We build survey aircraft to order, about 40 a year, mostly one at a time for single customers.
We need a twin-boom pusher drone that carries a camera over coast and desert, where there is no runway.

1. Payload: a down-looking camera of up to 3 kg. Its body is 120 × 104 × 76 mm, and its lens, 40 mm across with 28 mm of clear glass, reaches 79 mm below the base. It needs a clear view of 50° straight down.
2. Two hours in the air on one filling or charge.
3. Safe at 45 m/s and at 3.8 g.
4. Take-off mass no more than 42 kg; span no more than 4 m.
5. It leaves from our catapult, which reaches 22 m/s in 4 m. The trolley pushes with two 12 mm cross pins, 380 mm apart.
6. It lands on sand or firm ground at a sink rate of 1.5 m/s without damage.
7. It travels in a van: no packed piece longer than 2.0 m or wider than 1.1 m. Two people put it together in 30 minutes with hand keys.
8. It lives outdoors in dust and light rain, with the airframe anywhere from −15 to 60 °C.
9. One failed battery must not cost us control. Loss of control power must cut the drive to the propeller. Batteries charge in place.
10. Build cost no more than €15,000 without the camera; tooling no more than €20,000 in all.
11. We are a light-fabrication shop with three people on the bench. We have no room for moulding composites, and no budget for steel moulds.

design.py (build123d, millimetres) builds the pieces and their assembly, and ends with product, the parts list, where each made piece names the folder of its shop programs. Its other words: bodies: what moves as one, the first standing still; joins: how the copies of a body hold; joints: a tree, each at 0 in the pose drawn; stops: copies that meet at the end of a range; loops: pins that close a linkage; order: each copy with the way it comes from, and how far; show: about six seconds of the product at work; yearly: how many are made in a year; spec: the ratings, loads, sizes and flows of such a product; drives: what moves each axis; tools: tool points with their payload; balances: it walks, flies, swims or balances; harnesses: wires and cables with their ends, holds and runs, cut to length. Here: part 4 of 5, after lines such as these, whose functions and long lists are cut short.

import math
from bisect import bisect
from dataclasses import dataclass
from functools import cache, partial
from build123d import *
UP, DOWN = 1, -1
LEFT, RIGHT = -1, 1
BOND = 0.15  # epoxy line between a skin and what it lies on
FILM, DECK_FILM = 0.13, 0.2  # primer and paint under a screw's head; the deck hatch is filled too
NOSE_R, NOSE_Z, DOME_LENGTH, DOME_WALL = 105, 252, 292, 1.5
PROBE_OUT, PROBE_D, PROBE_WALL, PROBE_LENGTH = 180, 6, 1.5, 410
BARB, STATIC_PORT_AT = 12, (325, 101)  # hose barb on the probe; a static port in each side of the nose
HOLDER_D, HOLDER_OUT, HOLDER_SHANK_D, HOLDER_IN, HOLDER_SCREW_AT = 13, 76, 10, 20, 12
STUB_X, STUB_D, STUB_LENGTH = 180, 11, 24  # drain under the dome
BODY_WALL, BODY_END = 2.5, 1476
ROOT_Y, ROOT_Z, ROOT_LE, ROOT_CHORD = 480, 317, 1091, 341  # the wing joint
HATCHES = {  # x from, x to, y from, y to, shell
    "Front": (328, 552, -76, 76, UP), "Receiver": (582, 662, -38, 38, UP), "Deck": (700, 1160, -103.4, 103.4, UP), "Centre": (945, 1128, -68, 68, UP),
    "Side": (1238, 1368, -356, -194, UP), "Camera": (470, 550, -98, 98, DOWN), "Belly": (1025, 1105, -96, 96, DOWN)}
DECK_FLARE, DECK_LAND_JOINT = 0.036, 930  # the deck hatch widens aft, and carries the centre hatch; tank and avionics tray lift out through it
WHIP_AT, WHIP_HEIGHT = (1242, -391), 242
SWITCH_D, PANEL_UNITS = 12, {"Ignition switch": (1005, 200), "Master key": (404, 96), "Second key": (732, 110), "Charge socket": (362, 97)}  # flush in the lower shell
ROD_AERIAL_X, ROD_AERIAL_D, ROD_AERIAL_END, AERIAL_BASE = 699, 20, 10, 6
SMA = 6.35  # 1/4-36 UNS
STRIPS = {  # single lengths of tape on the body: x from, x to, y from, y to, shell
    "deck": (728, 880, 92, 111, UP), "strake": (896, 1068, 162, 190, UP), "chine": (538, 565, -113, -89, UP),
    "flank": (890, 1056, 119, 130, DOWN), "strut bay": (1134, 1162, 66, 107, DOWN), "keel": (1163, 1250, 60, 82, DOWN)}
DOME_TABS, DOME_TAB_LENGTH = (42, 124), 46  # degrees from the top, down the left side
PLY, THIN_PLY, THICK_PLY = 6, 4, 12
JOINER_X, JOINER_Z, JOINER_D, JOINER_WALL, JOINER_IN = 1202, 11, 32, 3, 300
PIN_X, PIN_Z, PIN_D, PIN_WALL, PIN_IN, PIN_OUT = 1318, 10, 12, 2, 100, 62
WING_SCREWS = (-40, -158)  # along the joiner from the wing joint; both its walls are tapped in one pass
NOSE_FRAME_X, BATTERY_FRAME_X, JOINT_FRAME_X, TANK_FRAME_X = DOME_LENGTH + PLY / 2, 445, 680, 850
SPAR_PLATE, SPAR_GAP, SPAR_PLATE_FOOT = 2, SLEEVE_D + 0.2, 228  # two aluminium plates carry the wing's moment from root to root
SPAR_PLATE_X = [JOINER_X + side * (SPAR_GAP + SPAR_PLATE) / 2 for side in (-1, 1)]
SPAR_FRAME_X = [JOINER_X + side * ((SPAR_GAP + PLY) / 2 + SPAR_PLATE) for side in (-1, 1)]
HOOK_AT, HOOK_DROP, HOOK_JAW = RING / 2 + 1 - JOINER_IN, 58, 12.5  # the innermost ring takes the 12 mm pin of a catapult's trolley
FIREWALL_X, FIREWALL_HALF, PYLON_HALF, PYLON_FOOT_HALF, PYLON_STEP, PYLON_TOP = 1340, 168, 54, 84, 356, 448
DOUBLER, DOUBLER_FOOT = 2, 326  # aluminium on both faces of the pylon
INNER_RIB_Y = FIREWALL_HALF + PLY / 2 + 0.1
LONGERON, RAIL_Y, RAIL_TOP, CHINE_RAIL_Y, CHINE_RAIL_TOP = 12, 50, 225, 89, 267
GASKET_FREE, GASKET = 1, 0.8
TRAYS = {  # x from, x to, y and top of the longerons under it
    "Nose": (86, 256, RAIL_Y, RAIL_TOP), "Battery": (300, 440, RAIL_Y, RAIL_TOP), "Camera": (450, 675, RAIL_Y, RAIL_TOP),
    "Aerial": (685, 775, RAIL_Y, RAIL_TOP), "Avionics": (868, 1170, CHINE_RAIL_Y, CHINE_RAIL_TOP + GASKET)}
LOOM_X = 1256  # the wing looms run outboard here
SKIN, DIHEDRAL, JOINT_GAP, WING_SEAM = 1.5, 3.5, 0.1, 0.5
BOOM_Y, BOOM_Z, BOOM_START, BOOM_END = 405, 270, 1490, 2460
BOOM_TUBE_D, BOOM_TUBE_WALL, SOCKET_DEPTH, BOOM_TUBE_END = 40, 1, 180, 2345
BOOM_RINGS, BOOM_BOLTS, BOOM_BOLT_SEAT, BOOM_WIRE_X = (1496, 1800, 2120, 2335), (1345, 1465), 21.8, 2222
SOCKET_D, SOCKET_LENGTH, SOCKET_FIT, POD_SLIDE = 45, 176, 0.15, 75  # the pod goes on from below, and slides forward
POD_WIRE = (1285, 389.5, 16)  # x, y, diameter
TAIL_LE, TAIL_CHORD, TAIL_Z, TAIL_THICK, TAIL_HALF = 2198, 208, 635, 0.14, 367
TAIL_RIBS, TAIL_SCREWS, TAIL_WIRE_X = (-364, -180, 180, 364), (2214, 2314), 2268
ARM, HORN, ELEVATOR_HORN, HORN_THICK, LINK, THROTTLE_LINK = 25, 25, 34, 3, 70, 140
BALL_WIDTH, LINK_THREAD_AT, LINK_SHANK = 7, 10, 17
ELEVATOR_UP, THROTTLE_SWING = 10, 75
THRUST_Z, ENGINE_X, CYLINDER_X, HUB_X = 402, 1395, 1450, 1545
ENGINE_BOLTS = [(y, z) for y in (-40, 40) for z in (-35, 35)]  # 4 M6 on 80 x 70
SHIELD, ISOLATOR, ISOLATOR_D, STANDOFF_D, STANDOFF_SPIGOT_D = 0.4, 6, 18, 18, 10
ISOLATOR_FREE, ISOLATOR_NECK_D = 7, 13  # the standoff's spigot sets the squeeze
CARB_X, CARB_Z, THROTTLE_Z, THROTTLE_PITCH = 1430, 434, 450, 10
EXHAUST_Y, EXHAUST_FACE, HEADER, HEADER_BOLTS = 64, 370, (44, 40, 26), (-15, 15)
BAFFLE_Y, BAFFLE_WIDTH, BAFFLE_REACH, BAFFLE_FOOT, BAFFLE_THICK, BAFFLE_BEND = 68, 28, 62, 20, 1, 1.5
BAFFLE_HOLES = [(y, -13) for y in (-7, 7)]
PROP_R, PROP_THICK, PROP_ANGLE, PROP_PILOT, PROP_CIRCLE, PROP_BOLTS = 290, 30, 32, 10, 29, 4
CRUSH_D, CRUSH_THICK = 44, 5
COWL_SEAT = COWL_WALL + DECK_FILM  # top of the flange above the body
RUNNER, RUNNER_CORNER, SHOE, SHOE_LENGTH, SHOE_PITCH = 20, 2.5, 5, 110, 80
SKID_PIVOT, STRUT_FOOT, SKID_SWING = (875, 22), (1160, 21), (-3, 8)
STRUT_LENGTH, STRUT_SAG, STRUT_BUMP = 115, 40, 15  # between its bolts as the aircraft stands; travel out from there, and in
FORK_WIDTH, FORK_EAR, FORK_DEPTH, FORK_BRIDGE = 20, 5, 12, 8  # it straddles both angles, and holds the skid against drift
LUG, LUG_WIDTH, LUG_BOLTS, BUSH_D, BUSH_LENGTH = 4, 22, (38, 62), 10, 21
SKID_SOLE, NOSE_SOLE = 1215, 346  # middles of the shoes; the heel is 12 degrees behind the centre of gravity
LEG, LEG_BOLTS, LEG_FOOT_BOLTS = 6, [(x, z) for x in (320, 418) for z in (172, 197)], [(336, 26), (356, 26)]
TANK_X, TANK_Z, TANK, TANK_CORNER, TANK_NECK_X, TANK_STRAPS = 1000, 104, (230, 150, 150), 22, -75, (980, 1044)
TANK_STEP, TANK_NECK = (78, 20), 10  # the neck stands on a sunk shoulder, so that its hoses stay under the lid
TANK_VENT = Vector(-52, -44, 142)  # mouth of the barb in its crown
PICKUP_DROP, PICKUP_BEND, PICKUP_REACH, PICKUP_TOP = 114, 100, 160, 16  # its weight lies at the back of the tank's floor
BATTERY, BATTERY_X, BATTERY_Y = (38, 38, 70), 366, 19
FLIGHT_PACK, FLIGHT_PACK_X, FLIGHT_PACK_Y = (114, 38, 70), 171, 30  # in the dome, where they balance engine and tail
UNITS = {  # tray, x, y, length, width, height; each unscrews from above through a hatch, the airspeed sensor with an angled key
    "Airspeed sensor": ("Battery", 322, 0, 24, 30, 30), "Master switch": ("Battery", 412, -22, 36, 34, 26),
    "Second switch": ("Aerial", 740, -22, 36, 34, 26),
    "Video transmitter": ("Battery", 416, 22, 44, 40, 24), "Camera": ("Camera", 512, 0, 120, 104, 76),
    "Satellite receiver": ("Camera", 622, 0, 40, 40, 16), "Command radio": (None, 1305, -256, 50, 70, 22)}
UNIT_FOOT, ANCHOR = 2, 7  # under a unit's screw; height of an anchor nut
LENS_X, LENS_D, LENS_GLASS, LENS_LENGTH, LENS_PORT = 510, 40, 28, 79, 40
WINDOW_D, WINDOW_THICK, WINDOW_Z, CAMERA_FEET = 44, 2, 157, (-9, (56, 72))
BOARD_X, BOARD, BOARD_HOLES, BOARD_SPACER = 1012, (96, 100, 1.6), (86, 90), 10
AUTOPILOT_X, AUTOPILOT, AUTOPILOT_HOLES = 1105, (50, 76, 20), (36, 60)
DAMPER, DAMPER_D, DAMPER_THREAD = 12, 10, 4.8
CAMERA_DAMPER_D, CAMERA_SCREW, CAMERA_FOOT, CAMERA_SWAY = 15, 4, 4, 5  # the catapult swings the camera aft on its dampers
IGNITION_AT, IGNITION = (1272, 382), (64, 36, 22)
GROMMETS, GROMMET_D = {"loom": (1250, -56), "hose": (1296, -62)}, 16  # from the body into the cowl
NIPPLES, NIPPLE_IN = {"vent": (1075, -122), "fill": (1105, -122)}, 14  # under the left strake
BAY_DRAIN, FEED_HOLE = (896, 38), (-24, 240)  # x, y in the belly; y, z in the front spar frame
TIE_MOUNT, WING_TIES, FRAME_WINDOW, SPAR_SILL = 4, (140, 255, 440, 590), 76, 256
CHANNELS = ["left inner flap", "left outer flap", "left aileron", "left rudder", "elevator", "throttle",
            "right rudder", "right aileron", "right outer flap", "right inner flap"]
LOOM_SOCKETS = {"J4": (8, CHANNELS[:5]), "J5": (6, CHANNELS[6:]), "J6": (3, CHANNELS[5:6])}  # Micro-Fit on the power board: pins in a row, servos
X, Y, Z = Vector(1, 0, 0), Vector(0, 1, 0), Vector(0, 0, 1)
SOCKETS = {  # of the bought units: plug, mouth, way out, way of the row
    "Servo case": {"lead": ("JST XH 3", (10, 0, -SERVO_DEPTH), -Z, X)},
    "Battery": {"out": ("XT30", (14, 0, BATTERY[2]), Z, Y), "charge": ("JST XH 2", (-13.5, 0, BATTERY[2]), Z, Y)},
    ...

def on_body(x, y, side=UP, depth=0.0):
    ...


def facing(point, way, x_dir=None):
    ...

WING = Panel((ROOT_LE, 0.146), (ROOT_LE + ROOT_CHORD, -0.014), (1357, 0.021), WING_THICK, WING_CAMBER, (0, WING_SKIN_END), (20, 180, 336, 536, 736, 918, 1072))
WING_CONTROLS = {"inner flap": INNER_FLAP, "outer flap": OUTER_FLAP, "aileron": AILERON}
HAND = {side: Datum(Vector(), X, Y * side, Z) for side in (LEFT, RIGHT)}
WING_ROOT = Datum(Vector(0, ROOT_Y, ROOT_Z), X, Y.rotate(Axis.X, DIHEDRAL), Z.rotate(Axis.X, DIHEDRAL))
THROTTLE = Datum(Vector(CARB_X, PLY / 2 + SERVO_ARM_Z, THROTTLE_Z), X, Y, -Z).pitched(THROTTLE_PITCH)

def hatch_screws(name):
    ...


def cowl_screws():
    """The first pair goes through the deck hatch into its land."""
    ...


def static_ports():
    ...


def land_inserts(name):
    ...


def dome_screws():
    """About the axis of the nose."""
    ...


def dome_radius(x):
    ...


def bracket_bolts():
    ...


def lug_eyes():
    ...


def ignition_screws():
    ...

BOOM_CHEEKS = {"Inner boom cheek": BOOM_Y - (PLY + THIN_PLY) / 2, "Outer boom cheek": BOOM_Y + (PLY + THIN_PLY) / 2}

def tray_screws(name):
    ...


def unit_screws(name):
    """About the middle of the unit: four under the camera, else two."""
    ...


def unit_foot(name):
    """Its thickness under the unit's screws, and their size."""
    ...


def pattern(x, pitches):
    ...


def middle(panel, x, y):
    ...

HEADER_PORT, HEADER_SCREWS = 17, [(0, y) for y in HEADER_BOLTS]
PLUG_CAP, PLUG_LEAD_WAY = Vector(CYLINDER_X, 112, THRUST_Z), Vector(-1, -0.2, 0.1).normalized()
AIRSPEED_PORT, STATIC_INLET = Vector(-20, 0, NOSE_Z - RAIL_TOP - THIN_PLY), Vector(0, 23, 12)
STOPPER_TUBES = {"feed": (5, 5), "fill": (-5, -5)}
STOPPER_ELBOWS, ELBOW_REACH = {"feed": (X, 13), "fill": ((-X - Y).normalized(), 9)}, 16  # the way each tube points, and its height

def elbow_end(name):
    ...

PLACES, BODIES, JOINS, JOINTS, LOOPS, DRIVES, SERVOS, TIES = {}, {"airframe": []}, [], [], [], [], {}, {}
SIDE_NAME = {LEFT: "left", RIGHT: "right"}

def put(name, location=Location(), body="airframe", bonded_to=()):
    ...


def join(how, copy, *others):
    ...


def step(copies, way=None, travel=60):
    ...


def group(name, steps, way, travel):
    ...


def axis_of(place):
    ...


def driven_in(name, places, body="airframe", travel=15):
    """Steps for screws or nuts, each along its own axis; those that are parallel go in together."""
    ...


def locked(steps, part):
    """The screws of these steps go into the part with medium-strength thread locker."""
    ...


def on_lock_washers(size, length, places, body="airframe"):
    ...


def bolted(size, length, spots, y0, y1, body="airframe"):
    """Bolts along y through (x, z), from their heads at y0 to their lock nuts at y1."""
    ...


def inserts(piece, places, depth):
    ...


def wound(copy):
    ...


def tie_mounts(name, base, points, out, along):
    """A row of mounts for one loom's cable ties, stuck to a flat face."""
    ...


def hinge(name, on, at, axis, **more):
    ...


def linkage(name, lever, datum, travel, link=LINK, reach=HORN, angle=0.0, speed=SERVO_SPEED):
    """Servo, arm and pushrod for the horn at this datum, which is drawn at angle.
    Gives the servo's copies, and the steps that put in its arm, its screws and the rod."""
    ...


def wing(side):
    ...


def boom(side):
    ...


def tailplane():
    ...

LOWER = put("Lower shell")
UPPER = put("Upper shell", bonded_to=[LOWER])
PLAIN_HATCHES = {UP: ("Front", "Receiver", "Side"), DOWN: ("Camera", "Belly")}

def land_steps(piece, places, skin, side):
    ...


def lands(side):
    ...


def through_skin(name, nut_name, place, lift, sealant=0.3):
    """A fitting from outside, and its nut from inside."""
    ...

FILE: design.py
def centre_spar(frames):
    """Two metal plates with the sleeve rings between them, and a frame bonded to the outside of each."""
    plates = [put(f"{end} spar plate", Pos(x, 0, 0), bonded_to=[frame]) for end, x, frame in zip(("Front", "Rear"), SPAR_PLATE_X, frames)]
    rings = {side: [put("Launch hook" if y == HOOK_AT else "Sleeve ring", hand.carry(WING_ROOT).place(Pos(JOINER_X, y, JOINER_Z)), bonded_to=plates + frames)
                    for y in (*WING_SCREWS, HOOK_AT)] for side, hand in HAND.items()}
    bench = [step(frames[0]), step(plates[0], X), step(rings[LEFT] + rings[RIGHT], X), step(plates[1], X), step(frames[1], X)]
    return group("centre spar", bench, Z, 320), plates, rings


def wing_stub(side, frames, plates, rings):
    """Ribs, boom socket and wing sleeves on one side of the centre section."""
    name, hand, shells = SIDE_NAME[side], HAND[side], [LOWER, UPPER]
    root = hand.carry(WING_ROOT)
    rib = put("Boom rib", Pos(0, side * BOOM_Y, 0), bonded_to=[UPPER, *plates, *frames])
    socket = put("Socket tube", facing((BOOM_START - SOCKET_DEPTH, side * BOOM_Y, BOOM_Z), X, Y))
    join("weld", socket, rib)  # TIG, a fillet on each side
    ribs = [put(piece, Pos(0, side * INNER_RIB_Y, 0), bonded_to=[*shells, frame]) for piece, frame in zip(("Strake rib", "Inner rib"), frames)]
    ribs += [put(piece, Pos(0, side * y, 0), bonded_to=[*shells, rib, frames[1]]) for piece, y in BOOM_CHEEKS.items()]
    end = put("Stub root rib", root.place(Pos(0, -PLY / 2 - JOINT_GAP, 0)), bonded_to=[*shells, *frames])
    sleeves = [put("Joiner sleeve", root.place(facing((JOINER_X, -JOINER_IN, JOINER_Z), Y, Z)), bonded_to=[end, rib, *rings]),
               put("Rear sleeve", root.place(facing((PIN_X, -PIN_IN, PIN_Z), Y)), bonded_to=[end, rib])]  # they cure on the wing's waxed joiners, clocked by its screws
    pod = put(f"{name.capitalize()} boom socket", bonded_to=[LOWER, socket])
    return [*group(f"{name} boom fitting", [step(rib), step(socket, -Z)], X, 300), step(ribs, Z, 120), step(end, root.z), step(sleeves, root.y, JOINER_IN + 10),
            {"put": [pod], "path": [[POD_SLIDE, 0, 0], [0, 0, -100]]},
            tie_mounts(f"{name} stub", frames[1], [root.at(SPAR_FRAME_X[1] + PLY / 2, y - ROOT_Y, JOINER_Z) for y in (104, 230, 335)], X, hand.y)]


def skeleton():
    """Frames, keels, ribs and sleeves go into the lower shell."""
    frames = [put(name, Pos(x, 0, 0), bonded_to=[LOWER] if x == TANK_FRAME_X else [LOWER, UPPER]) for name, x in (  # the tank frame ends below the deck hatch
        ("Nose frame", NOSE_FRAME_X), ("Battery frame", BATTERY_FRAME_X), ("Joint frame", JOINT_FRAME_X), ("Tank frame", TANK_FRAME_X),
        ("Front spar frame", SPAR_FRAME_X[0]), ("Rear spar frame", SPAR_FRAME_X[1]), ("Firewall", FIREWALL_X))]
    nose_keel = put("Nose keel", Pos(0, (LEG + THICK_PLY) / 2, 0), bonded_to=[LOWER, *frames[:2]])
    keel = put("Main keel", bonded_to=[LOWER, *frames[3:5]])
    grip, wall = THICK_PLY / 2 + LUG, SPAR_FRAME_X[0] - PLY / 2
    lugs = [step([put("Skid lug", Pos(SKID_PIVOT[0], side * (THICK_PLY + LUG) / 2, SKID_PIVOT[1])),
                  put(f"{title} strut bracket", Pos(wall, side * THICK_PLY / 2, lug_eyes()[1][1] - LUG_WIDTH / 2) * Rot(0, 0, turn))], Y * side)
            for side, title, turn in ((LEFT, "Left", 180), (RIGHT, "Right", 90))]
    spar_steps, plates, rings = centre_spar(frames[4:6])
    steps = [step(LOWER), *lands(DOWN)]
    for name, spot in zip(("Vent nipple", "Filler valve"), NIPPLES.values()):
        steps += through_skin(name, "Thin nut M6", on_body(*spot, DOWN), 0.3)
    for place in static_ports():
        steps += through_skin("Static port", "Thin nut M6", place, FILM)
    for name, spot in PANEL_UNITS.items():
        steps += through_skin(name, "Switch nut", on_body(*spot, DOWN), FILM, 0.2)
    deck = put("Bay deck", Pos(0, 0, CHINE_RAIL_TOP - LONGERON - THIN_PLY / 2), bonded_to=[LOWER, *frames[3:5]])
    steps += [step([*frames[:4], frames[6]], Z, 320), *spar_steps,
              step(nose_keel, Z, 240), step(put("Nose leg"), -Z, 80), *driven_in("Washer M6", [facing((x, LEG / 2 + THICK_PLY, z), Y) for x, z in LEG_BOLTS]),
              *bolted(6, 30, LEG_BOLTS, -LEG / 2, LEG / 2 + THICK_PLY + 1.6),
              *group("main keel", [step(keel), *lugs, *bolted(6, 30, [(x, z + up) for x, z in lug_eyes() for up in LUG_BOLTS], -grip, grip), *strut()], Z, 350),
              *driven_in("Cap screw M6x20", [facing((wall - LUG, y, z), -X) for y, z in bracket_bolts()], travel=22),
              *driven_in("Lock nut M6", [facing((wall + PLY + SPAR_PLATE, y, z), X, Z) for y, z in bracket_bolts()]),
              step(put("Tank floor", Pos(0, 0, TANK_Z - THIN_PLY / 2), bonded_to=[keel]), Z, 260), step(deck, Z, 120),
              step(put("Pylon web", bonded_to=[*frames[5:], "Pylon doubler-1"]), Z, 200),
              step([put("Pylon doubler", Pos(FIREWALL_X + way * (THICK_PLY + DOUBLER) / 2, 0, 0), bonded_to=[frames[6]]) for way in (-1, 1)], Z, 140),
              tie_mounts("sill", frames[5], [(SPAR_FRAME_X[1], FEED_HOLE[0], SPAR_SILL)], Z, X)]
    for side in HAND:
        steps += wing_stub(side, frames[4:6], plates, rings[side])
    for name, x, y, top, count in (("Tray longeron", TRAYS["Nose"][0], RAIL_Y, RAIL_TOP, 4), ("Chine longeron", DOME_LENGTH, CHINE_RAIL_Y, CHINE_RAIL_TOP, 5)):
        steps.append(step([put(name, Pos(x, side * y, top), bonded_to=frames[:count]) for side in HAND], -X, 900))
    x0, x1, y, _ = TRAYS["Avionics"]
    chines = ["Chine longeron-1", "Chine longeron-2"]
    join("glue", deck, *chines)
    return steps + [step([put("Bay rail", Pos(x, LONGERON / 2 + 0.1 - y, CHINE_RAIL_TOP) * Rot(0, 0, 90), bonded_to=[deck, *chines]) for x in (x0 + LONGERON / 2, x1 - LONGERON / 2)], Z)]


def strut():
    (x, z), half = lug_eyes()[1], BUSH_LENGTH / 2 + FORK_EAR
    parts = [put("Strut body", Pos(x, 0, z), "strut"), put("Strut rod", Pos(x, 0, STRUT_FOOT[1]), "strut rod")]
    return [step(put("Pivot bush", facing((x, 0, z), Y), "strut"), Y), step(parts, -Z), *bolted(6, 40, [(x, z)], -half, half, "strut")]


def shod(name, piece, y, sole, body, way):
    steps = [step(put(piece, Pos(0, y, 0), body)), step(put("Wear shoe", facing((sole, y, 0), -Z, X), body), -Z),
             *driven_in("Shoe screw", [facing((sole + side * SHOE_PITCH / 2, y, 0.52), -Z) for side in (-1, 1)], body)]
    return group(name, steps, way, 40)


def skids():
    eyes, half = [SKID_PIVOT, STRUT_FOOT], BUSH_LENGTH / 2 + RUNNER
    steps = [step([put("Pivot bush", facing((x, 0, z), Y), "skid") for x, z in eyes], Y, 25)]
    for side in HAND:
        steps += shod(f"{SIDE_NAME[side]} runner", "Belly runner", side * (BUSH_LENGTH + RUNNER) / 2, SKID_SOLE, "skid", Y * side)
    hinge("skid", "airframe", (SKID_PIVOT[0], 0, SKID_PIVOT[1]), Y, range=list(SKID_SWING), holds_by="load")  # the strut's gas carries the weight as drawn, and its oil takes the landing
    hinge("strut", "airframe", (STRUT_FOOT[0], 0, lug_eyes()[1][1]), Y)
    JOINTS.append({"name": "strut stroke", "type": "slide", "on": "strut", "moves": "strut rod", "at": [STRUT_FOOT[0], 0, STRUT_FOOT[1] + 40], "axis": [0, 0, -1]})
    LOOPS.append({"between": ["strut rod", "skid"], "at": [STRUT_FOOT[0], 0, STRUT_FOOT[1]], "axis": list(Y)})
    return [*steps, *bolted(6, 70, eyes, -half, half, "skid"), *shod("nose runner", "Nose runner", 0, NOSE_SOLE, "airframe", Y), *bolted(6, 20, LEG_FOOT_BOLTS, -LEG / 2, RUNNER / 2)]


STOPPER_AT = Vector(TANK_X + TANK_NECK_X, 0, TANK_Z + TANK[2] - TANK_STEP[1] + TANK_NECK)
DECK = RAIL_TOP + THIN_PLY


def fuel_system():
    tank, stopper = put("Fuel tank", Pos(TANK_X, 0, TANK_Z)), put("Tank stopper", Pos(STOPPER_AT))
    pickup = put("Fuel pickup", Pos(STOPPER_AT + Vector(*STOPPER_TUBES["feed"], -PICKUP_TOP)))
    join("press", stopper, tank, pickup)  # the pickup's hose is wired to its tube before the stopper is seated
    straps = [put("Tank strap", Pos(x, 0, TANK_Z)) for x in TANK_STRAPS]
    for band in straps:
        join("tie", band, tank, "Tank floor-1")
    return [step(tank, Z, 260), {"put": [pickup], "in_place": "threaded"}, step(stopper, Z, 40), *map(wound, straps),
            step(put("Lid seal", Pos(0, 0, CHINE_RAIL_TOP + GASKET / 2)), Z)]


def unit_steps(name, place, screw):
    """Puts a cased unit down, and screws it to the anchor nuts or dampers under it."""
    return [step(put(name, place), axis_of(place), 140), *driven_in(screw, [place * Pos(*spot, unit_foot(name)[0]) for spot in unit_screws(name)], travel=UNITS[name][-1] + 12)]


def trays():
    steps = []
    for name, (_, _, _, top) in TRAYS.items():
        deck, board = top + THIN_PLY, put(f"{name} tray", Pos(0, 0, top + THIN_PLY / 2))
        anchors = [put("Small anchor nut", Pos(x + u, y + v, top), bonded_to=[board]) for key, (on, x, y, *_) in UNITS.items() if on == name and key != "Camera" for u, v in unit_screws(key)]
        bench = [step(board)] + [step(anchors, -Z, 15)] * bool(anchors)
        if name == "Avionics":
            posts, feet = pattern(BOARD_X, BOARD_HOLES), pattern(AUTOPILOT_X, AUTOPILOT_HOLES)
            bench += [step([put("Board spacer", Pos(x, y, deck)) for x, y in posts] + [put("Damper", Pos(x, y, deck)) for x, y in feet], Z),
                      *driven_in("Button screw M3x8", [facing((x, y, top), -Z) for x, y in posts + feet]),
                      step([put("Power board", Pos(BOARD_X, 0, deck + BOARD_SPACER)), put("Autopilot", Pos(AUTOPILOT_X, 0, deck + DAMPER))], Z),
                      *driven_in("Button screw M3x6", [Pos(x, y, deck + BOARD_SPACER + BOARD[2]) for x, y in posts] + [Pos(x, y, deck + DAMPER + UNIT_FOOT) for x, y in feet], travel=30)]
            bench += [tie_mounts(lane, board, [(x, y, deck) for x in stations], Z, X) for lane, y, stations in (
                ("supply", -64, [895, 958]), ("left lane", -70, [1100, 1150]), ("right lane", 66, [1100, 1150]), ("sensors", 76, [895, 962, 1040]), ("engine", -50, [1140]))]
        if name == "Camera":
            feet = [(UNITS[name][1] + u, v) for u, v in unit_screws(name)]
            bench += [step([put("Camera damper", Pos(x, y, deck)) for x, y in feet], Z), *driven_in(f"Button screw M{CAMERA_SCREW}x8", [facing((x, y, top), -Z) for x, y in feet])]
        if name == "Aerial":
            bench += [step(put("Aerial base", Pos(ROD_AERIAL_X, 0, top)), -Z, 20), *driven_in("Aerial nut", [Pos(ROD_AERIAL_X, 0, deck)])]
        steps += group(f"{name.lower()} tray", bench, Z, 200) + driven_in("Tray screw", [Pos(x, y, deck) for x, y in tray_screws(name)])

    floor = on_body(*UNITS["Command radio"][1:3], DOWN, BODY_WALL + BOND / 3) * Rot(180, 0, 0)
    steps.append(step([put("Small anchor nut", floor * Pos(*spot) * Rot(180, 0, 0), bonded_to=[LOWER]) for spot in unit_screws("Command radio")], axis_of(floor)))
    for name, (on, x, y, *_) in UNITS.items():
        if name == "Camera":
            steps += unit_steps(name, Pos(x, y, DECK + DAMPER), f"Button screw M{CAMERA_SCREW}x8")
        else:
            steps += unit_steps(name, Pos(x, y, DECK), "Button screw M3x10") if on else unit_steps(name, floor * Pos(0, 0, ANCHOR), "Button screw M3x8")
    return steps + [step(put("Rod aerial", Pos(ROD_AERIAL_X, 0, RAIL_TOP - AERIAL_BASE)), -Z, 120)]


def closing():
    """The upper shell takes its lands, anchor nuts and aerial, and closes the body; the slot round the pylon is filled with sealant."""
    under = Pos(0, 0, -BODY_WALL)
    anchors = [step(put("Anchor nut", place * under * Pos(0, 0, -BOND), bonded_to=[UPPER]), -axis_of(place), 15) for place in cowl_screws()[2:]]
    whip, bench = on_body(*WHIP_AT), [step(UPPER), *lands(UP)]
    for end, way in (("Front", -1), ("Rear", 1)):
        bench += land_steps(f"{end} deck land", [place for place in land_inserts("Deck") if way * (place.position.X - DECK_LAND_JOINT) > 0], UPPER, UP)
    bench += [*anchors, *driven_in("Grommet", [on_body(*spot, depth=-0.1) for spot in GROMMETS.values()]),
              *driven_in("Whip aerial", [whip]), *driven_in("Aerial nut", [whip * under * Pos(0, 0, -0.04) * Rot(180, 0, 0)])]
    return group("upper shell", bench, Z, 200)


def power_plant():
    front, rear = FIREWALL_X - THICK_PLY / 2 - DOUBLER, FIREWALL_X + THICK_PLY / 2 + DOUBLER + SHIELD

    def mounts(x, way):
        return [facing((x, y, THRUST_Z + z), way) for y, z in ENGINE_BOLTS]

    hub = facing((HUB_X, 0, THRUST_Z), X, Y.rotate(Axis.X, PROP_ANGLE))
    engine = [put("Engine", Pos(ENGINE_X, 0, THRUST_Z)), put("Crankshaft", hub, "propeller"), put("Throttle lever", THROTTLE.pitched(-THROTTLE_SWING / 2).place(), "throttle")]
    air_filter = put("Air filter", Pos(CARB_X, 0, THRUST_Z + 64))
    join("press", air_filter, engine[0])  # its neck has a spring clip
    bench = [step(engine), step(air_filter, Z, 20)]
    for side in HAND:
        port = Vector(CYLINDER_X, side * EXHAUST_Y, EXHAUST_FACE - GASKET)
        header = put("Exhaust header", Pos(port))
        pipe = put("Exhaust pipe", facing(port + Vector(HEADER[0] / 2, 0, -HEADER[2] / 2), -X))
        join("weld", pipe, header)  # TIG, all round
        bench += [step(put("Exhaust gasket", Pos(port + Z * GASKET / 2)), -Z, 40), *group(f"{SIDE_NAME[side]} exhaust", [step(header), step(pipe, X, 20)], -Z, 40)]
        bench += on_lock_washers(4, 35, [facing(port + Vector(x, y, -HEADER[2]), -Z) for x, y in HEADER_SCREWS])

    servo, arm_steps, screw_steps, rod_steps = linkage("throttle", engine[2], THROTTLE, (-THROTTLE_SWING / 2, THROTTLE_SWING / 2), THROTTLE_LINK, angle=-THROTTLE_SWING / 2, speed=150)
    hinge("propeller", "airframe", (ENGINE_X + 110, 0, THRUST_Z), X)
    DRIVES.append({"joint": "propeller", "by": engine[:2], "rated": 6, "peak": 7, "speed": 8000 * 6, "brake": False})
    return [step(put("Heat shield", Pos(rear - SHIELD / 2, 0, 0)), X), tie_mounts("pylon", "Firewall-1", [(FIREWALL_X, -12, PYLON_TOP)], Z, X),
            step([put("Cooling baffle", Pos(rear, side * BAFFLE_Y, PYLON_STEP)) for side in HAND], X),
            *driven_in("Tray screw", [facing((rear + BAFFLE_THICK, side * BAFFLE_Y + y, PYLON_STEP + z), X) for y, z in BAFFLE_HOLES for side in HAND]),
            step(servo, Y), *screw_steps, *arm_steps, step(put("Ignition box", facing((IGNITION_AT[0], -PLY / 2, IGNITION_AT[1]), -Y, X)), -Y, 30),
            *driven_in("Button screw M3x10", [facing((x, PLY / 2, z), Y) for x, z in ignition_screws()]),
            *driven_in("Isolator", mounts(rear, X)), step([put("Engine standoff", place) for place in mounts(rear + ISOLATOR, -X)], X, 30),
            *driven_in("Isolator", mounts(front, -X)), *driven_in("Washer M6", mounts(front - ISOLATOR, -X)), *group("engine", bench, X, 100),
            *locked(driven_in("Cap screw M6x80", mounts(front - ISOLATOR - 1.6, -X), travel=82), engine[0]), *rod_steps,
            step(put("Propeller", hub * Pos(0, 0, PROP_THICK / 2), "propeller"), X), step(put("Crush plate", hub * Pos(0, 0, PROP_THICK), "propeller"), X, 20),
            *on_lock_washers(5, 45, [hub * Pos(0, 0, PROP_THICK + CRUSH_THICK) * spot for spot in PolarLocations(PROP_CIRCLE / 2, PROP_BOLTS, 45)], "propeller")]


def strapped(strap_name, place, tray_copy, pack_name, places):
    packs, band = [put(pack_name, spot) for spot in places], put(strap_name, place)
    join("tie", band, *packs, tray_copy)
    return [*(step(pack, Z, 140) for pack in packs), wound(band)]


def batteries():
    steps = strapped("Battery strap", Pos(BATTERY_X, 0, DECK), "Battery tray-1", "Battery", [Pos(BATTERY_X, side * BATTERY_Y, DECK) for side in HAND])
    for place in (Pos(FLIGHT_PACK_X, side * FLIGHT_PACK_Y, DECK) for side in HAND):
        steps += strapped("Flight battery strap", place * Rot(0, 0, 90), "Nose tray-1", "Flight battery", [place])
    return steps


def nose():
    axis = Pos(0, 0, NOSE_Z)
    screws = [axis * place for place in dome_screws()]
    ring, dome = put("Lap ring", axis, bonded_to=["Nose frame-1"]), put("Nose dome", axis)
    seat, boss = facing((0, 0, NOSE_Z), X, -Z), put("Probe boss", axis, bonded_to=[dome])
    bench = [step(dome), step(boss, X, DOME_LENGTH), step(put("Probe holder", seat, bonded_to=[boss]), -X, 30), step(put("Probe tube", seat * Pos(0, 0, -PROBE_OUT)), -X, PROBE_LENGTH),
             step(put("Probe barb", seat * Pos(0, 0, PROBE_LENGTH - PROBE_OUT), bonded_to=["Probe tube-1"]), X, 80),
             *driven_in("Set screw", [seat * facing((PROBE_D / 2 + 4, 0, -HOLDER_SCREW_AT), X)]), step(put("Drain stub", Pos(STUB_X, 0, NOSE_Z - dome_radius(STUB_X + STUB_D / 2)), bonded_to=[dome]), -Z, 10)]
    return [*group("lap ring", [step(ring), *inserts(ring, screws, DOME_WALL + 0.3)], -X, DOME_LENGTH), *group("dome", bench, -X, DOME_LENGTH),
            *driven_in("Button screw M4x8", [place * Pos(0, 0, FILM) for place in screws]),
            wound(put("Dome tape", bonded_to=[dome, UPPER, LOWER])), *(wound(put("Dome tab tape", axis * Rot(turn, 0, 0), bonded_to=[dome])) for turn in DOME_TABS)]


def screwed_down(name, film=FILM):
    return driven_in("Button screw M4x8", [place * Pos(0, 0, film) for place in hatch_screws(name)])


def taped_hatch(name, skin):
    lid = put(f"{name} hatch")
    return [step(lid, Z * HATCHES[name][-1], 40), *screwed_down(name), wound(put(f"{name} hatch tape", bonded_to=[lid, skin]))]


def lower_hatches():
    lid = put("Camera hatch")
    bezel = put("Window bezel", bonded_to=[lid])
    bench = [step(lid), step(bezel, Z), step(put("Camera window", Pos(LENS_X, 0, WINDOW_Z), bonded_to=[bezel]), Z)]
    return [*group("camera hatch", bench, -Z, 40), *screwed_down("Camera"), wound(put("Camera hatch tape", bonded_to=[lid, LOWER])), *taped_hatch("Belly", LOWER),
            *(wound(put(f"{name} tape", bonded_to=[LOWER])) for name in ("Flank", "Left strut bay", "Right strut bay", "Left keel", "Right keel"))]


def upper_hatches():
    deck = put("Deck hatch")
    steps = [*group("deck hatch", [step(deck), *land_steps("Centre land", land_inserts("Centre"), deck, UP)], Z, 40), *screwed_down("Deck", DECK_FILM), *taped_hatch("Centre", deck)]
    for name in PLAIN_HATCHES[UP]:
        steps += taped_hatch(name, UPPER)
    return steps + [wound(put(f"{name} tape", bonded_to=under)) for name, under in (
        ("Joint", [UPPER, LOWER]), ("Left deck", [deck, UPPER]), ("Right deck", [deck, UPPER]), ("Strake", [UPPER]), ("Chine", [UPPER]))]


def cowling():
    cowl = put("Cowl")
    return [{"group": "cowl", "steps": [step(cowl), step(put("Scoop", bonded_to=[cowl]), Z)]}, {"put": ["@cowl"], "path": [[-12, 0, 10], [0, 0, 200]]},
            *driven_in("Button screw M4x12", [place * Pos(0, 0, COWL_SEAT + FILM) for place in cowl_screws()]),
            *(wound(put(f"{title} cowl tape", bonded_to=[cowl])) for title in ("Left", "Right"))]


ORDER = [*skeleton(), *fuel_system(), *trays(), *closing(), *lower_hatches(), *skids(), *power_plant(), *boom(LEFT), *boom(RIGHT), *tailplane(),
         *wing(LEFT), *wing(RIGHT), *batteries(), *nose(), *upper_hatches(), *cowling()]


# ======== Wiring

def loom_pins(ref):
    """Supply, signal and ground pin of each servo on a loom socket of the power board."""
    row, servos = LOOM_SOCKETS[ref]
    spare = [pin for pin in range(1, 2 * row + 1) if (pin - 1) % row >= len(servos)]
    return {servo: (k + 1, row + k + 1, spare[k]) for k, servo in enumerate(servos)}


def servo_nets(servo):
    channel = CHANNELS.index(servo) + 1
    return f"V{channel}", f"S{channel}", "GND"


AUTOPILOT_NETS = {"J8": [*(f"PWM{k + 1}" for k in range(len(CHANNELS))), "RUN", "GND"], "J9": ["+5V", "+5V_B", "SENSE_A", "SENSE_B", "GND", "GND"]}


def place_of(copy):
    name, number = copy.rsplit("-", 1)
    return PLACES[name][int(number) - 1]


def end_on(copy, by, at, out, row=None, **more):
    """An end of a harness on a copy, from sizes in the piece's own coordinates."""
    plane = Plane(place_of(copy) * facing(at, out, row))
    return {"on": copy, "by": by, "at": list(plane.origin), "out": list(plane.z_dir), "row": list(plane.x_dir), **more}


def plug(copy, socket, **more):
    return end_on(copy, *SOCKETS[copy.rsplit("-", 1)[0]][socket], **more)


def on_board(ref, **more):
    return {"board": "Power board-1", "ref": ref, **more}


def inline(by, at, out, row, mates, **more):
    return {"by": by, "at": list(at), "out": list(out), "row": list(row), "mates": mates, **more}


def tied(row, *diameters):
    """The ties on a row of mounts, round bundles of these diameters."""
    planes = [Plane(place_of(mount) * Pos(0, 0, TIE_MOUNT + d / 2)) for mount, d in zip(TIES[row], diameters)]
    return {f"{row} {k}": {"tie": mount, "at": list(plane.origin), "along": list(plane.x_dir)} for k, (mount, plane) in enumerate(zip(TIES[row], planes), 1)}


def rail_ties(side, *stations):
    """Ties round a chine longeron; stations: x, diameter of the bundle."""
    return {f"rail {k}": {"tie": f"Chine longeron-{1 + (side == RIGHT)}", "at": [x, side * (CHINE_RAIL_Y - LONGERON / 2 - 0.4 * d), CHINE_RAIL_TOP + 0.4 * d], "along": list(X)}
            for k, (x, d) in enumerate(stations, 1)}


def through_grommet(name):
    return [list(on_body(*GROMMETS[name], depth=depth).position) for depth in (14, -12)]


def servo_wires(servo, start, start_pins, end, end_pins=(2, 1, 3)):
    return [[net, f"{start}.{a}", f"{end}.{b}", f"AWG22 PTFE {colour}", amps]
            for net, a, b, colour, amps in zip(servo_nets(servo), start_pins, end_pins, ("red", "white", "black"), (SERVO_AMPS, 0.01, SERVO_AMPS))]


def triple(k):
    """Supply, signal and ground pin of the k-th servo on a plug that serves several."""
    return 3 * k + 2, 3 * k + 1, 3 * k + 3


def pack_wires(plus, minus, start, end, size, amps):
    return [[net, f"{start}.{pin}", f"{end}.{pin}", f"{size} silicone {colour}", amps] for net, pin, colour in ((plus, 2, "red"), (minus, 1, "black"))]


def fine_wires(nets, start, end, first=1, amps=0.5):
    colours = {"+5V": "red", "+5V_B": "red", "VIDEO+": "red", "GND": "black", "VIDEO-": "black"}
    return [[net, f"{start}.{first + k}", f"{end}.{1 + k}", f"AWG28 PTFE {colours.get(net, 'white')}", amps if net in colours else 0.01] for k, net in enumerate(nets)]


def single(name, after, kind, d, start, end, *way, holds=None):
    """One cable or hose between two ends."""
    return {"name": name, "after": after, "ends": {"a": start, "b": end}, "holds": holds or {}, "runs": [["a", *way, "b"]], "cables": [{"kind": kind, "d": d, "from": "a", "to": "b"}]}


SERVO_AMPS, TAIL_PLUG = 1.2, (TAIL_WIRE_X, -BOOM_Y, 560)
BOOM_PLUG_X, BOOM_SLACK = 1530, 260  # both halves of a boom's plug hang out to be joined; the slack folds into the tube
TAIL_SERVOS = {LEFT: ["left rudder", "elevator"], RIGHT: ["right rudder"]}


def boom_plug(side, out, mates):
    return inline(f"Micro-Fit 2x{len(TAIL_SERVOS[side]) + 1}", (BOOM_PLUG_X, side * BOOM_Y, BOOM_Z + 8), out, Y, mates, after=f"@{SIDE_NAME[side]} boom")


def wing_loom(side):
    name, datum = SIDE_NAME[side], HAND[side].carry(WING_ROOT)
    servos = [f"{name} {surface}" for surface in WING_CONTROLS]

    def via(*spots):
        return [list(datum.at(x, y, middle(WING, x, y) + z)) for x, y, z in spots]

    def tie(k):
        return f"{name} wing {k}"

    return {"name": f"{name} wing loom", "after": TIES[f"{name} wing"][-1],
            "ends": {"root": end_on(f"Wing socket-{1 + (side == RIGHT)}", "lead", (0, 0, -16), -Z, X, pitch=1.8), **{servo: plug(SERVOS[servo], "lead") for servo in servos}},
            "holds": {"fork": {"at": via((LOOM_X - 4, 36, 0))[0], "along": list(datum.y)}, **tied(f"{name} wing", 3.6, 3.6, 2.6, 2.6)},
            "runs": [["root", 22, "fork", 110, *via((1247, 59, 0)), tie(1), 120, *via((1254, 230, 0)), tie(2), 195, tie(3), 160, *via((1275, 556, 0)), tie(4), 245, *via((1274, 655, 0), (1300, 620, 0), (1330, 625, 0), (1314, 675, 0)), servos[2]],
                     ["fork", 145, *via((1268, 46, 0), (1280, 16, 0), (1300, 20, 0), (1299, 55, -2)), servos[0]], [tie(2), 175, *via((1262, 280, 0), (1280, 244, 0), (1306, 248, 0), (1303, 285, 0)), servos[1]]],
            "wires": [wire for k, servo in enumerate(servos) for wire in servo_wires(servo, "root", triple(k), servo)]}


def boom_loom(side):
    name, y = SIDE_NAME[side], side * BOOM_Y
    fold = [[x, y + 14 * math.sin(a), BOOM_Z + 14 * math.cos(a)] for x, a in ((1700, 0), (1880, 0), (1892, 1), (1880, 2.1), (1770, 2.1), (1758, 3.1), (1770, 4.2), (1950, 4.2))]
    loom = {"name": f"{name} boom loom", "after": TIES[f"{name} fin"][-1],
            "ends": {"body": boom_plug(side, X, f"{name} body loom.boom"), "rudder": plug(SERVOS[f"{name} rudder"], "lead")},
            "holds": tied(f"{name} fin", 3.6 if side == LEFT else 2.6, 2.6),
            "runs": [{"via": ["body", 810 + BOOM_SLACK, *fold, [BOOM_WIRE_X - 30, y, BOOM_Z - 5], [BOOM_WIRE_X, y, BOOM_Z + 20], f"{name} fin 1"], "cover": "braid"},
                     [f"{name} fin 1", 165, [2232, y, 430], [2256, y, 456], [2288, y, 440], [2273, y, 396], "rudder"]],
            "wires": servo_wires(f"{name} rudder", "body", triple(0), "rudder")}
    if side == LEFT:
        loom["ends"]["tail"] = inline("SL 3", TAIL_PLUG, -Z, X, "tail loom.boom", after="@tailplane")
        loom["runs"].append(["left fin 1", 47, "left fin 2", 225, [2241, y, 470], [2232, y, 520], [2262, y, 490], [2290, y, 500], "tail"])
        loom["wires"] += servo_wires("elevator", "body", triple(1), "tail")
    return loom


def tail_loom():
    return {"name": "tail loom", "after": TIES["tail"][-1],
            "ends": {"boom": inline("SL 3", TAIL_PLUG, Z, X, "left boom loom.tail", after="@tailplane"), "servo": plug(SERVOS["elevator"], "lead")},
            "holds": tied("tail", 2.6, 2.6),
            "runs": [["boom", 215, [TAIL_WIRE_X, -BOOM_Y, TAIL_Z - 10], [TAIL_WIRE_X, -390, TAIL_Z], [TAIL_WIRE_X, -355, TAIL_Z], "tail 1", 215,
                      [TAIL_WIRE_X, -180, TAIL_Z], "tail 2", 170, [2300, -75, TAIL_Z + 4], [2255, -80, TAIL_Z + 4], [2262, -115, TAIL_Z], [2279, -70, TAIL_Z - 2], "servo"]],
            "wires": servo_wires("elevator", "boom", triple(0), "servo")}


def body_loom(side):
    name, datum, pins = SIDE_NAME[side], HAND[side].carry(WING_ROOT), loom_pins(ref := "J4" if side == LEFT else "J5")
    d, lane, stub = 7 if side == LEFT else 5.8, f"{name} lane", f"{name} stub"

    def via(*points):
        return [[x, side * y, z] for x, y, z in points]

    loom = {"name": f"{name} body loom", "after": "Rod aerial-1",
            "ends": {"board": on_board(ref), "wing": end_on(f"Wing socket-{1 + (side == RIGHT)}", "Micro-Fit 2x5", (0, 0, 2), Z, X), "boom": boom_plug(side, -X, f"{name} boom loom.body")},
            "holds": tied(lane, d, d) | tied(stub, d, d, d),
            "runs": [{"cover": "braid", "via": ["board", 125, *via((1045, 52, 325)), f"{lane} 1", 53, f"{lane} 2", 135, *via((1202, 62, 290), (1236, 72, 302)), f"{stub} 1", 135, *via((1247, 171, 306)), f"{stub} 2", 105, f"{stub} 3",
                      255, *via((1280, 352, 330), (1256, 405, 324), (1240, 430, 326), (1285, 440, 326)), "wing"]},
                     {"cover": "braid", "via": [f"{stub} 3", 370, *via((1245, 372, 310), (1275, 385, 318), (*POD_WIRE[:2], 296), (1296, 400, 275), *((x, BOOM_Y, BOOM_Z + 9) for x in BOOM_BOLTS)), "boom"]}],
            "wires": [wire for end, servos in (("wing", [f"{name} {surface}" for surface in WING_CONTROLS]), ("boom", TAIL_SERVOS[side]))
                      for k, servo in enumerate(servos) for wire in servo_wires(servo, "board", pins[servo], end, triple(k))]}
    if side == LEFT:
        loom["ends"] |= {"autopilot": plug("Autopilot-1", "radio"), "radio": plug("Command radio-1", "data")}
        loom["runs"] += [["autopilot", 100, [1112, -48, 324], [1124, -68, 300], f"{lane} 2"], [f"{stub} 2", 70, "radio"]]
        loom["wires"] += fine_wires(["+5V", "RADIO_TX", "RADIO_RX", "GND"], "autopilot", "radio", amps=0.4)
    return loom

def servo_supply():
    """Each flight pack has its own switch, so that a chafed key lead costs one pack at most."""
    def terminals(name, x):
        return end_on(f"{name}-1", "screw", (x, -UNITS[name][4] / 2, 16), -Y, X, pitch=6)

    return {"name": "servo supply", "after": "Rod aerial-1",
            "ends": {"pack A": plug("Flight battery-1", "out", keyed="like packs"), "pack B": plug("Flight battery-2", "out", keyed="like packs"),
                     "in A": terminals("Master switch", -7), "out A": terminals("Master switch", 7),
                     "in B": terminals("Second switch", -7), "out B": terminals("Second switch", 7), "A": on_board("J1", keyed="like inlets"), "B": on_board("J2", keyed="like inlets")},
            "holds": rail_ties(LEFT, (365, 7), (505, 7), (625, 7), (760, 6.1)) | tied("supply", 7, 7),
            "runs": [["pack A", 212, [238, -22, 330], [295, -42, 292], [335, -72, 272], "rail 1", 150, [445, -69, 272], "rail 2", 125, "rail 3", 145, [680, -70, 270], "rail 4", 145,
                      [850, -66, 279], "supply 1", 66, "supply 2", 105, [985, -62, 300], [982, -45, 324], "A"],
                     ["pack B", 240, [236, 32, 330], [295, -16, 306], [332, -66, 284], "rail 1"], ["supply 2", 140, [998, -60, 295], [995, -30, 326], "B"],
                     ["rail 1", 72, [398, -66, 252], "in A"], ["out A", 115, [428, -60, 248], [445, -62, 254], "rail 2"],
                     ["rail 3", 135, [680, -66, 258], [722, -62, 250], "in B"], ["out B", 178, [756, -60, 248], [773, -62, 254], [850, -57, 277], "supply 1"]],
            "wires": [[net, start, end, f"AWG16 silicone {colour}", 6] for pack in "AB" for net, start, end, colour in (
                (f"CELLS_{pack}", f"pack {pack}.2", f"in {pack}.1", "red"), (f"PACK_{pack}", f"out {pack}.1", f"{pack}.2", "red"), ("GND", f"pack {pack}.1", f"{pack}.1", "black"))]}


SENSOR_NETS = {"receiver": ["+5V", "SAT_TX", "SAT_RX", "SCL1", "SDA1", "GND"], "airspeed": ["+5V", "SCL2", "SDA2", "GND"]}


def nose_loom():
    return {"name": "nose loom", "after": "Rod aerial-1",
            "ends": {"autopilot": plug("Autopilot-1", "sensors"), "receiver": plug("Satellite receiver-1", "data"), "airspeed": plug("Airspeed sensor-1", "data", keyed="by length"),
                     "pack C": plug("Battery-2", "out", keyed="like packs"), "C": on_board("J3", keyed="like inlets"),
                     "transmitter": plug("Video transmitter-1", "aerial"), "aerial": end_on("Aerial base-1", "SMA", (0, 0, 12), Z),
                     "commands": plug("Autopilot-1", "camera"), "camera": plug("Camera-1", "control")},
            "holds": rail_ties(RIGHT, (385, 2), (505, 5.5), (625, 5.5), (760, 5.1)) | tied("sensors", 5.1, 5.1, 3.4),
            "runs": [["airspeed", 125, [326, 25, 280], [350, 70, 272], "rail 1", 130, [445, 72, 266], "rail 2", 125, "rail 3", 145, [680, 72, 272], "rail 4", 145, [850, 70, 278], "sensors 1", 70,
                      "sensors 2", 85, "sensors 3", 135, [1080, 76, 305], [1105, 45, 325], "autopilot"],
                     ["sensors 3", 150, [1085, 72, 312], [1112, 38, 332], "commands"], ["camera", 75, [472, 74, 296], [478, 80, 276], "rail 2"],
                     ["pack C", 185, [390, 30, 328], [415, 58, 305], [445, 68, 282], "rail 2"], ["transmitter", 155, [420, 44, 294], [445, 58, 276], "rail 2"],
                     ["rail 3", 155, [660, 62, 282], [690, 20, 288], "aerial"], ["receiver", 140, [615, 28, 272], [588, 55, 274], [598, 78, 272], "rail 3"],
                     ["sensors 2", 110, [988, 68, 298], [984, 45, 322], "C"]],
            "wires": [*(wire for (end, nets), first in zip(SENSOR_NETS.items(), (1, 7)) for wire in fine_wires(nets, "autopilot", end, first, 0.1)),
                      *fine_wires(["CAMERA_TX", "CAMERA_RX", "GND"], "commands", "camera", amps=0.01), *pack_wires("PACK_C", "IGN-", "pack C", "C", "AWG20", 0.8)],
            "cables": [{"kind": "coax RG316", "d": 2.5, "from": "transmitter", "to": "aerial"}]}


def engine_loom():
    return {"name": "engine loom", "after": "Ignition box-1",
            "ends": {"board": on_board("J6"), "servo": plug(SERVOS["throttle"], "lead"), "ignition": plug("Ignition box-1", "supply")},
            "holds": tied("engine", 3.2) | {"fork": {"at": [1258, -54, 366], "along": list(Z)}},
            "runs": [["board", 125, [1070, -42, 318], [1100, -50, 290], "engine 1", 180, [1202, -46, 284], *through_grommet("loom"), "fork", 100, [1290, -50, 420], "servo"], ["fork", 45, [1258, -46, 388], "ignition"]],
            "wires": [*servo_wires("throttle", "board", loom_pins("J6")["throttle"], "servo"),
                      ["IGN+", "board.3", "ignition.1", "AWG22 PTFE orange", 0.8], ["IGN-", "board.6", "ignition.2", "AWG22 PTFE brown", 0.8]]}


def camera_supply():
    return {"name": "camera supply", "after": "Rod aerial-1",
            "ends": {"pack D": plug("Battery-1", "out", keyed="like packs"), "switch": plug("Master switch-1", "camera"), "camera": plug("Camera-1", "supply")},
            "runs": [["pack D", 112, [396, -26, 328], [410, -32, 290], "switch"], ["switch", 60, [420, -30, 296], "camera"]],
            "wires": [[net, start, end, f"AWG22 silicone {colour}", 1.5] for net, start, end, colour in (
                ("CELLS_D", "pack D.2", "switch.1", "red"), ("CAMERA_GND", "pack D.1", "switch.2", "black"),
                ("CAMERA_GND", "switch.3", "camera.1", "black"), ("PACK_D", "switch.4", "camera.2", "red"))]}


def charge_loom():
    packs = {"A": "Flight battery-1", "B": "Flight battery-2", "C": "Battery-2", "D": "Battery-1"}
    return {"name": "charge loom", "after": "Rod aerial-1",
            "ends": {"socket": end_on("Charge socket-1", "lead", (0, 0, -16), -Z, X, pitch=1.3), **{name: plug(pack, "charge", keyed="like packs") for name, pack in packs.items()}},
            "holds": rail_ties(RIGHT, (335, 4.2)),
            "runs": [["socket", 85, [366, 66, 244], [358, 74, 266], "rail 1", 175, [295, 44, 290], [245, 20, 322], "B"], ["rail 1", 215, [295, 36, 300], [250, -30, 326], "A"],
                     ["rail 1", 130, [314, 62, 295], [336, 28, 322], "C"], ["rail 1", 170, [312, 56, 300], [330, -8, 324], "D"]],
            "wires": [[f"CHARGE_{name}{pole}", f"socket.{2 * k + pin}", f"{name}.{pin}", f"AWG22 PTFE {colour}", 3]
                      for k, name in enumerate(packs) for pin, pole, colour in ((1, "+", "red"), (2, "-", "black"))]}


def patch_lead(ref, socket, length, top):
    return {"name": f"autopilot {socket} lead", "after": "Rod aerial-1", "ends": {"board": on_board(ref), "autopilot": plug("Autopilot-1", socket)},
            "runs": [["board", length, top, "autopilot"]], "wires": fine_wires(AUTOPILOT_NETS[ref], "board", "autopilot")}


def on_engine(by, at, out, **more):
    return end_on("Engine-1", by, Vector(at) - Vector(ENGINE_X, 0, THRUST_Z), out, **more)


def spark_lead(side, outlet, *way, holds=None):
    cap = HAND[side].at(*PLUG_CAP + PLUG_LEAD_WAY * 14)
    return single(f"{SIDE_NAME[side]} spark lead", "Propeller-1", "screened ignition cable", 4, end_on("Ignition box-1", "lead", (IGNITION[0] / 2, outlet, IGNITION[2] / 2), X), on_engine("lead", cap, HAND[side].way(*PLUG_LEAD_WAY)), *way, holds=holds)


def fuel_hose(name, after, end, *way, holds=None):
    start = end_on("Fuel tank-1", "fitting", TANK_VENT, -X) if name == "vent" else end_on("Tank stopper-1", "fitting", elbow_end(name), STOPPER_ELBOWS[name][0])
    return single(f"{name} hose", after, "FKM fuel hose", 5, start, end, *way, holds=holds)


# Rails:  BUS, 7.4 V 6 A (20 A peak), from packs A and B, each through a 25 A fuse, its own switch and a Schottky diode, with a 3 A fuse for each servo (V1 to V10)
#         +5V and +5V_B, 1 A each, from BUS through the power board's converter and its low-dropout regulator, which holds down to 5.4 V;
#         the autopilot takes either, and feeds radio, satellite receiver and airspeed sensor
#         IGN, 7.4 V 0.8 A, from pack C through a 2 A fuse, the key switch and the cut-out relay; either stops the engine
#         camera, 7.4 V 1.5 A, from pack D through the master switch; the camera feeds the video transmitter
#         Master key and second key work the switches of packs A and B from outside, and all four packs charge in place through the charge socket, 3 A each
# Drives: each servo has its driver and potentiometer inside, and takes its pulse from the autopilot through the power board:
#         flaps and ailerons by the body and wing looms, rudders by the boom looms, elevator by the tail loom, throttle by the engine loom
# Inputs: radio by the left body loom; satellite receiver, airspeed sensor and the camera's serial line by the nose loom; the crankshaft's Hall sensor by the timing lead
HARNESSES = [
    *(loom(side) for loom in (wing_loom, boom_loom, body_loom) for side in HAND), tail_loom(), servo_supply(), nose_loom(), engine_loom(),
    patch_lead("J8", "servos", 70, [1072, -4, 322]), patch_lead("J9", "supply", 70, [1072, 20, 320]),
    camera_supply(), charge_loom(),
    {"name": "master key lead", "after": "Rod aerial-1", "ends": {"key": end_on("Master key-1", "lead", (0, 0, -20), -Z, X, pitch=4.7), "switch": plug("Master switch-1", "key")},
     "runs": [{"via": ["key", 140, [396, 58, 252], [392, 20, 272], [400, -8, 276], "switch"], "cover": "twisted"}], "wires": fine_wires(["KEY", "KEY_RETURN"], "key", "switch")},
    {"name": "second key lead", "after": "Rod aerial-1", "ends": {"key": end_on("Second key-1", "lead", (0, 0, -20), -Z, X, pitch=4.7), "switch": plug("Second switch-1", "key")},
     "runs": [{"via": ["key", 155, [724, 60, 250], [720, 20, 272], [728, -8, 276], "switch"], "cover": "twisted"}], "wires": fine_wires(["KEY_B", "KEY_B_RETURN"], "key", "switch")},
    {"name": "switch lead", "after": "Rod aerial-1", "ends": {"switch": end_on("Ignition switch-1", "lead", (0, 0, -20), -Z, X, pitch=4.7), "board": on_board("J7")},
     "runs": [{"via": ["switch", 195, [1005, 171, 304], [1000, 95, 322], [996, 55, 318], "board"], "cover": "twisted"}],
     "wires": [[net, f"switch.{pin}", f"board.{pin}", "AWG22 PTFE orange", 0.8] for pin, net in enumerate(("IGN_FUSED", "IGN_SWITCHED"), 1)]},
    {"name": "video lead", "after": "Rod aerial-1", "ends": {"camera": plug("Camera-1", "video", keyed="by length"), "transmitter": plug("Video transmitter-1", "video", keyed="by length")},
     "runs": [{"via": ["camera", 60, [428, 8, 292], "transmitter"], "cover": "twisted"}],
     "wires": fine_wires(["VIDEO+", "PICTURE", "PICTURE_RETURN", "VIDEO-"], "camera", "transmitter", amps=0.4)},
    single("whip lead", "@upper shell", "coax RG316", 2.5, plug("Command radio-1", "aerial"), end_on("Whip aerial-1", "SMA", (0, 0, -11), -Z, exit=list(Y)), 115),
    spark_lead(LEFT, -4, 191, [1321, -40, 380], [1345, -68, 388], [1395, -70, 398], [1412, -90, 402]),
    spark_lead(RIGHT, 10, 228, [1321, -40, 394], [1343, -68, 398], [1370, -45, 398], "standoff", 112, [1400, 92, 398],
               holds={"standoff": {"by": "tape", "on": "Engine standoff-3", "at": [1372, ENGINE_BOLTS[2][0], THRUST_Z + ENGINE_BOLTS[2][1] + STANDOFF_D / 2 + 2], "along": list(Y)}}),  # silicone tape
    single("timing lead", "Propeller-1", "3x0.14 screened cable", 3, plug("Ignition box-1", "timing"), on_engine("lead", (1412, -22, 424), (0, -1, 1)), 180, [1300, -52, 398], [1345, -62, 412], [1395, -52, 420]),
    *(fuel_hose(name, "Tank strap-2", end_on(copy, "fitting", (0, 0, -NIPPLE_IN), -Z), *way) for name, copy, way in (
        ("vent", "Vent nipple-1", (225, [918, -66, 242], [948, -90, 230], [1040, -83, 224])), ("fill", "Filler valve-1", (285, [890, -50, 246], [925, -98, 242], [1070, -84, 238])))),
    fuel_hose("feed", "Tank strap-2", on_engine("fitting", (CARB_X - 23, -10, THRUST_Z + 56), -X, after="Propeller-1"), 69, "front", 81, "rear", 155, [SPAR_FRAME_X[0], *FEED_HOLE], "sill 1", 305, [1270, -50, 275],
              *through_grommet("hose"), [1308, -64, 400], [1306, -45, 444], "pylon 1", 70,
              holds=tied("sill", 5) | tied("pylon", 5) | {name: {"by": "tape", "on": "Fuel tank-1", "at": [x, y, TANK_Z + TANK[2] + 2.6], "along": list(X)}
                                                         for name, x, y in (("front", 1012, 0), ("rear", 1085, FEED_HOLE[0]))}),
    single("pitot hose", "Lap ring-1", "silicone hose", 5, end_on("Airspeed sensor-1", "fitting", AIRSPEED_PORT, -X), end_on("Probe barb-1", "fitting", (0, 0, BARB), Z),
           380, [282, -20, 246], [276, -70, 246], [268, -72, 278], [262, 0, 282], [262, 72, 278], [270, 70, 244], [276, 22, 244]),  # long enough to lay the dome aside
    *(single(f"{SIDE_NAME[side]} static hose", "Rod aerial-1", "silicone hose", 5, end_on("Airspeed sensor-1", "fitting", hand.at(*STATIC_INLET), hand.y),
             end_on(f"Static port-{1 + (side == RIGHT)}", "fitting", (0, 0, -NIPPLE_IN), -Z), 70) for side, hand in HAND.items())]

# ======== Parts list

WHITE, BLACK = "#ecebe6 paint", "black paint"  # fuel-proof two-pack polyurethane, inside the cowl too; silicone paint on the exhausts


def both(*names):
    return [f"{hand} {name}" for name in names for hand in ("Left", "Right")]


def thread(d, start, end, male=False):
    return {"male": male, "d": d, "pitch": {3: 0.5, 4: 0.7, 5: 0.8, 6: 1, SMA: 0.706, 12: 0.75}[d], "from": list(start), "to": list(end)}


def bought(name, finish, material, grams, *threads):
    return {"bought": name, "finish": finish, "material": material, "grams": grams, "threads": list(threads)}


MADE = [  # material, finish, pieces
    ("ASA", WHITE, ["Upper shell", "Lower shell", "Nose dome", "Boom left shell", "Boom right shell", "Tail upper skin", "Tail lower skin",
                    "Rudder", "Rudder cover", "Elevator cover", "Arm blister", *(f"{name} hatch" for name in HATCHES),
                    *both("upper skin", "lower skin", "wing tip", "tail corner", "elevator half", "boom socket", *WING_CONTROLS, *(f"{name} cover" for name in WING_CONTROLS))]),
    ("ASA", "light grey plastic", ["Lap ring", "Probe boss", "Rudder frame", "Elevator frame", "Window bezel", *(name for name in PLACES if name.endswith(" land")),
                                   *both(*(f"{name} frame" for name in WING_CONTROLS))]),
    ("PC", WHITE, ["Cowl", "Scoop"]),
    ("plywood", "plywood", ["Nose frame", "Battery frame", "Joint frame", "Tank frame", "Front spar frame", "Rear spar frame", "Firewall", "Nose keel", "Main keel",
                            "Pylon web", "Tank floor", "Strake rib", "Inner rib", *BOOM_CHEEKS, "Bay deck", "Stub root rib", "Wing root rib", "Spar web", "Wing rear web",
                            "Front boom ring", "Middle boom ring", "Rear boom ring", "Fin rear web", "Fin rib", "Tail rib", "Tail rear web",
                            *(f"{name} tray" for name in TRAYS), *(f"{kind} rib {letter}" for kind in ("Nose", "Rear") for letter in "ABCD")]),
    ("spruce", "spruce", ["Chine longeron", "Bay rail"]),
    ("ash", "ash", ["Joiner block", "Tray longeron"]),
    ("beech", "#b9783a paint", ["Propeller"]),
    ("aluminium 7075-T6", "aluminium", ["Main joiner", "Rear joiner"]),
    ("aluminium 6061-T6", "aluminium", ["Joiner sleeve", "Rear sleeve", "Boom tube", "Tail spar", "Fin insert", "Hinge tongue", "Horn", "Elevator horn",
                                        "Engine standoff", "Probe holder", "Drain stub", "Front spar plate", "Rear spar plate", "Sleeve ring", "Launch hook",
                                        "Boom rib", "Socket tube", "Bolt guide", "Fin spar", "Tail bush", "Pylon doubler", *both("strut bracket")]),
    ("aluminium 6061-T6", BLACK, ["Nose leg", "Skid lug", "Crush plate", "Exhaust header", "Exhaust pipe"]),
    ("aluminium 5052-H32", "aluminium", ["Cooling baffle"]),
    ("stainless steel 304", "stainless steel", ["Heat shield", "Probe tube", "Wing hinge wire", "Rudder hinge wire", "Elevator hinge wire"]),
    ("phosphor bronze", "bronze", ["Pivot bush"]),
    ("phenolic laminate", "black plastic", ["Belly runner", "Nose runner"]),
    ("HDPE", "black plastic", ["Wear shoe"]),
    ("FR4", "green plastic", ["Power board"])]

SERVO = "digital brushless servo 40 x 20, 7.4 V, 4 N m, metal gears 275:1"
ENGINE = "two-stroke flat twin petrol motor 70 cm3 5 kW, with carburettor and Hall sensor"
STRUT = (f"gas and oil shock absorber 2.5 kN, {STRUT_LENGTH + STRUT_SAG} between fork and eye, {STRUT_SAG + STRUT_BUMP} stroke, "
         f"charged to 125 N extended, 390 N at {STRUT_SAG} in, 1.9 kN closed")
SHORT_TAPES = [*STRIPS, "dome tab", "rudder cover"]
BOUGHT = {
    "Servo case": bought(SERVO, "black plastic", "aluminium", 76),
    "Servo output": bought(SERVO, "steel", "steel", 2, thread(3, (0, 0, 14.5), (0, 0, 8.5))),
    "Servo arm": bought("aluminium servo arm 25T, 25 mm", "aluminium", "aluminium", 3, thread(3, (ARM, 0, HORN_THICK / 2), (ARM, 0, -HORN_THICK / 2))),
    "Ball link": bought("ball link M3", "black plastic", "PA6-GF30", 1, thread(3, (LINK_SHANK, 0, 0), (LINK_SHANK - 9, 0, 0))),
    "Link ball": bought("ball link M3", "brass", "brass", 1),
    "Pushrod": {"bought": f"ROD M3x{LINK - 2 * LINK_THREAD_AT}"},
    "Throttle rod": {"bought": f"ROD M3x{THROTTLE_LINK - 2 * LINK_THREAD_AT}"},
    "Engine": bought(ENGINE, "#2b2a28 paint", "aluminium", 1900, *(thread(6, (0, y, z), (12, y, z)) for y, z in ENGINE_BOLTS),
                     *(thread(4, *((CYLINDER_X - ENGINE_X, side * EXHAUST_Y + y, EXHAUST_FACE - THRUST_Z + z) for z in (0, 12))) for y in HEADER_BOLTS for side in HAND)),
    "Crankshaft": bought(ENGINE, "blackened steel", "steel", 320, *(thread(5, spot.position, spot.position - Z * 13) for spot in PolarLocations(PROP_CIRCLE / 2, PROP_BOLTS, 45))),
    "Throttle lever": bought(ENGINE, "steel", "steel", 10, thread(3, (0, HORN_THICK / 2, -HORN), (0, -HORN_THICK / 2, -HORN))),
    "Air filter": bought("foam air filter with spring clip, for a 22 mm neck", "black rubber", "rubber NBR", 20),
    "Exhaust gasket": bought(f"exhaust gasket of the engine, {GASKET_FREE} thick, for 400 C", "grey plastic", "rubber-bonded aramid fibre", 1),
    "Isolator": bought(f"rubber collar bush {ISOLATOR_D} x {ISOLATOR_FREE}, neck {ISOLATOR_NECK_D}, bore {STANDOFF_SPIGOT_D}", "black rubber", "rubber NBR", 2),
    "Ignition box": bought("twin electronic ignition 7.4 V 0.8 A", "aluminium", "aluminium", 170, *(thread(3, (x - IGNITION_AT[0], 0, 0), (x - IGNITION_AT[0], 0, 6)) for x, _ in ignition_screws())),
    "Ignition switch": bought("key switch 28 V 2 A, M12 x 0.75", "chrome", "brass", 10, thread(SWITCH_D, (0, 0, 0), (0, 0, -10), True)),
    "Master key": bought("key switch 28 V 2 A, M12 x 0.75, for the master switch", "chrome", "brass", 10, thread(SWITCH_D, (0, 0, 0), (0, 0, -10), True)),
    "Second key": bought("key switch 28 V 2 A, M12 x 0.75, for the second switch", "chrome", "brass", 10, thread(SWITCH_D, (0, 0, 0), (0, 0, -10), True)),
    "Charge socket": bought("push-pull panel socket, 8 pins of 5 A, with cap and leads, M12 x 0.75", "chrome", "brass", 14, thread(SWITCH_D, (0, 0, 0), (0, 0, -10), True)),
    "Switch nut": bought("panel nut M12 x 0.75", "chrome", "brass", 1, thread(SWITCH_D, (0, 0, 0), (0, 0, 2.5))),
    "Fuel tank": bought("petrol tank 4.5 l with vent barb", "#e8e0c0 plastic", "HDPE", 340),
    "Tank stopper": bought("expanding tank stopper with barbed feed and fill elbows", "brass", "rubber FKM", 25),
    "Fuel pickup": bought("weighted felt-filter pickup on its hose", "yellow plastic", "rubber FKM", 20),
    "Tank strap": bought("hook-and-loop strap 16 x 700", "black fabric", "fabric", 12),
    "Battery strap": bought("hook-and-loop strap 16 x 350", "black fabric", "fabric", 6),
    "Flight battery strap": bought("hook-and-loop strap 16 x 450", "black fabric", "fabric", 8),
    "Flight battery": bought("lithium-ion battery pack 2S6P 7.4 V 21 Ah with 25 A fuse, balancing protection board for 25 A, thermistor, XT30 socket and fused charge socket", "blue plastic", "PVC", 620),
    "Battery": bought("lithium-ion battery pack 2S2P 7.4 V 7 Ah with 3 A fuse, balancing protection board, thermistor, XT30 socket and fused charge socket", "blue plastic", "PVC", 215),
    "Master switch": bought("electronic battery switch, two channels of 20 A at 7.4 V, on unless its key input is shorted", "black plastic", "PA6", 45),
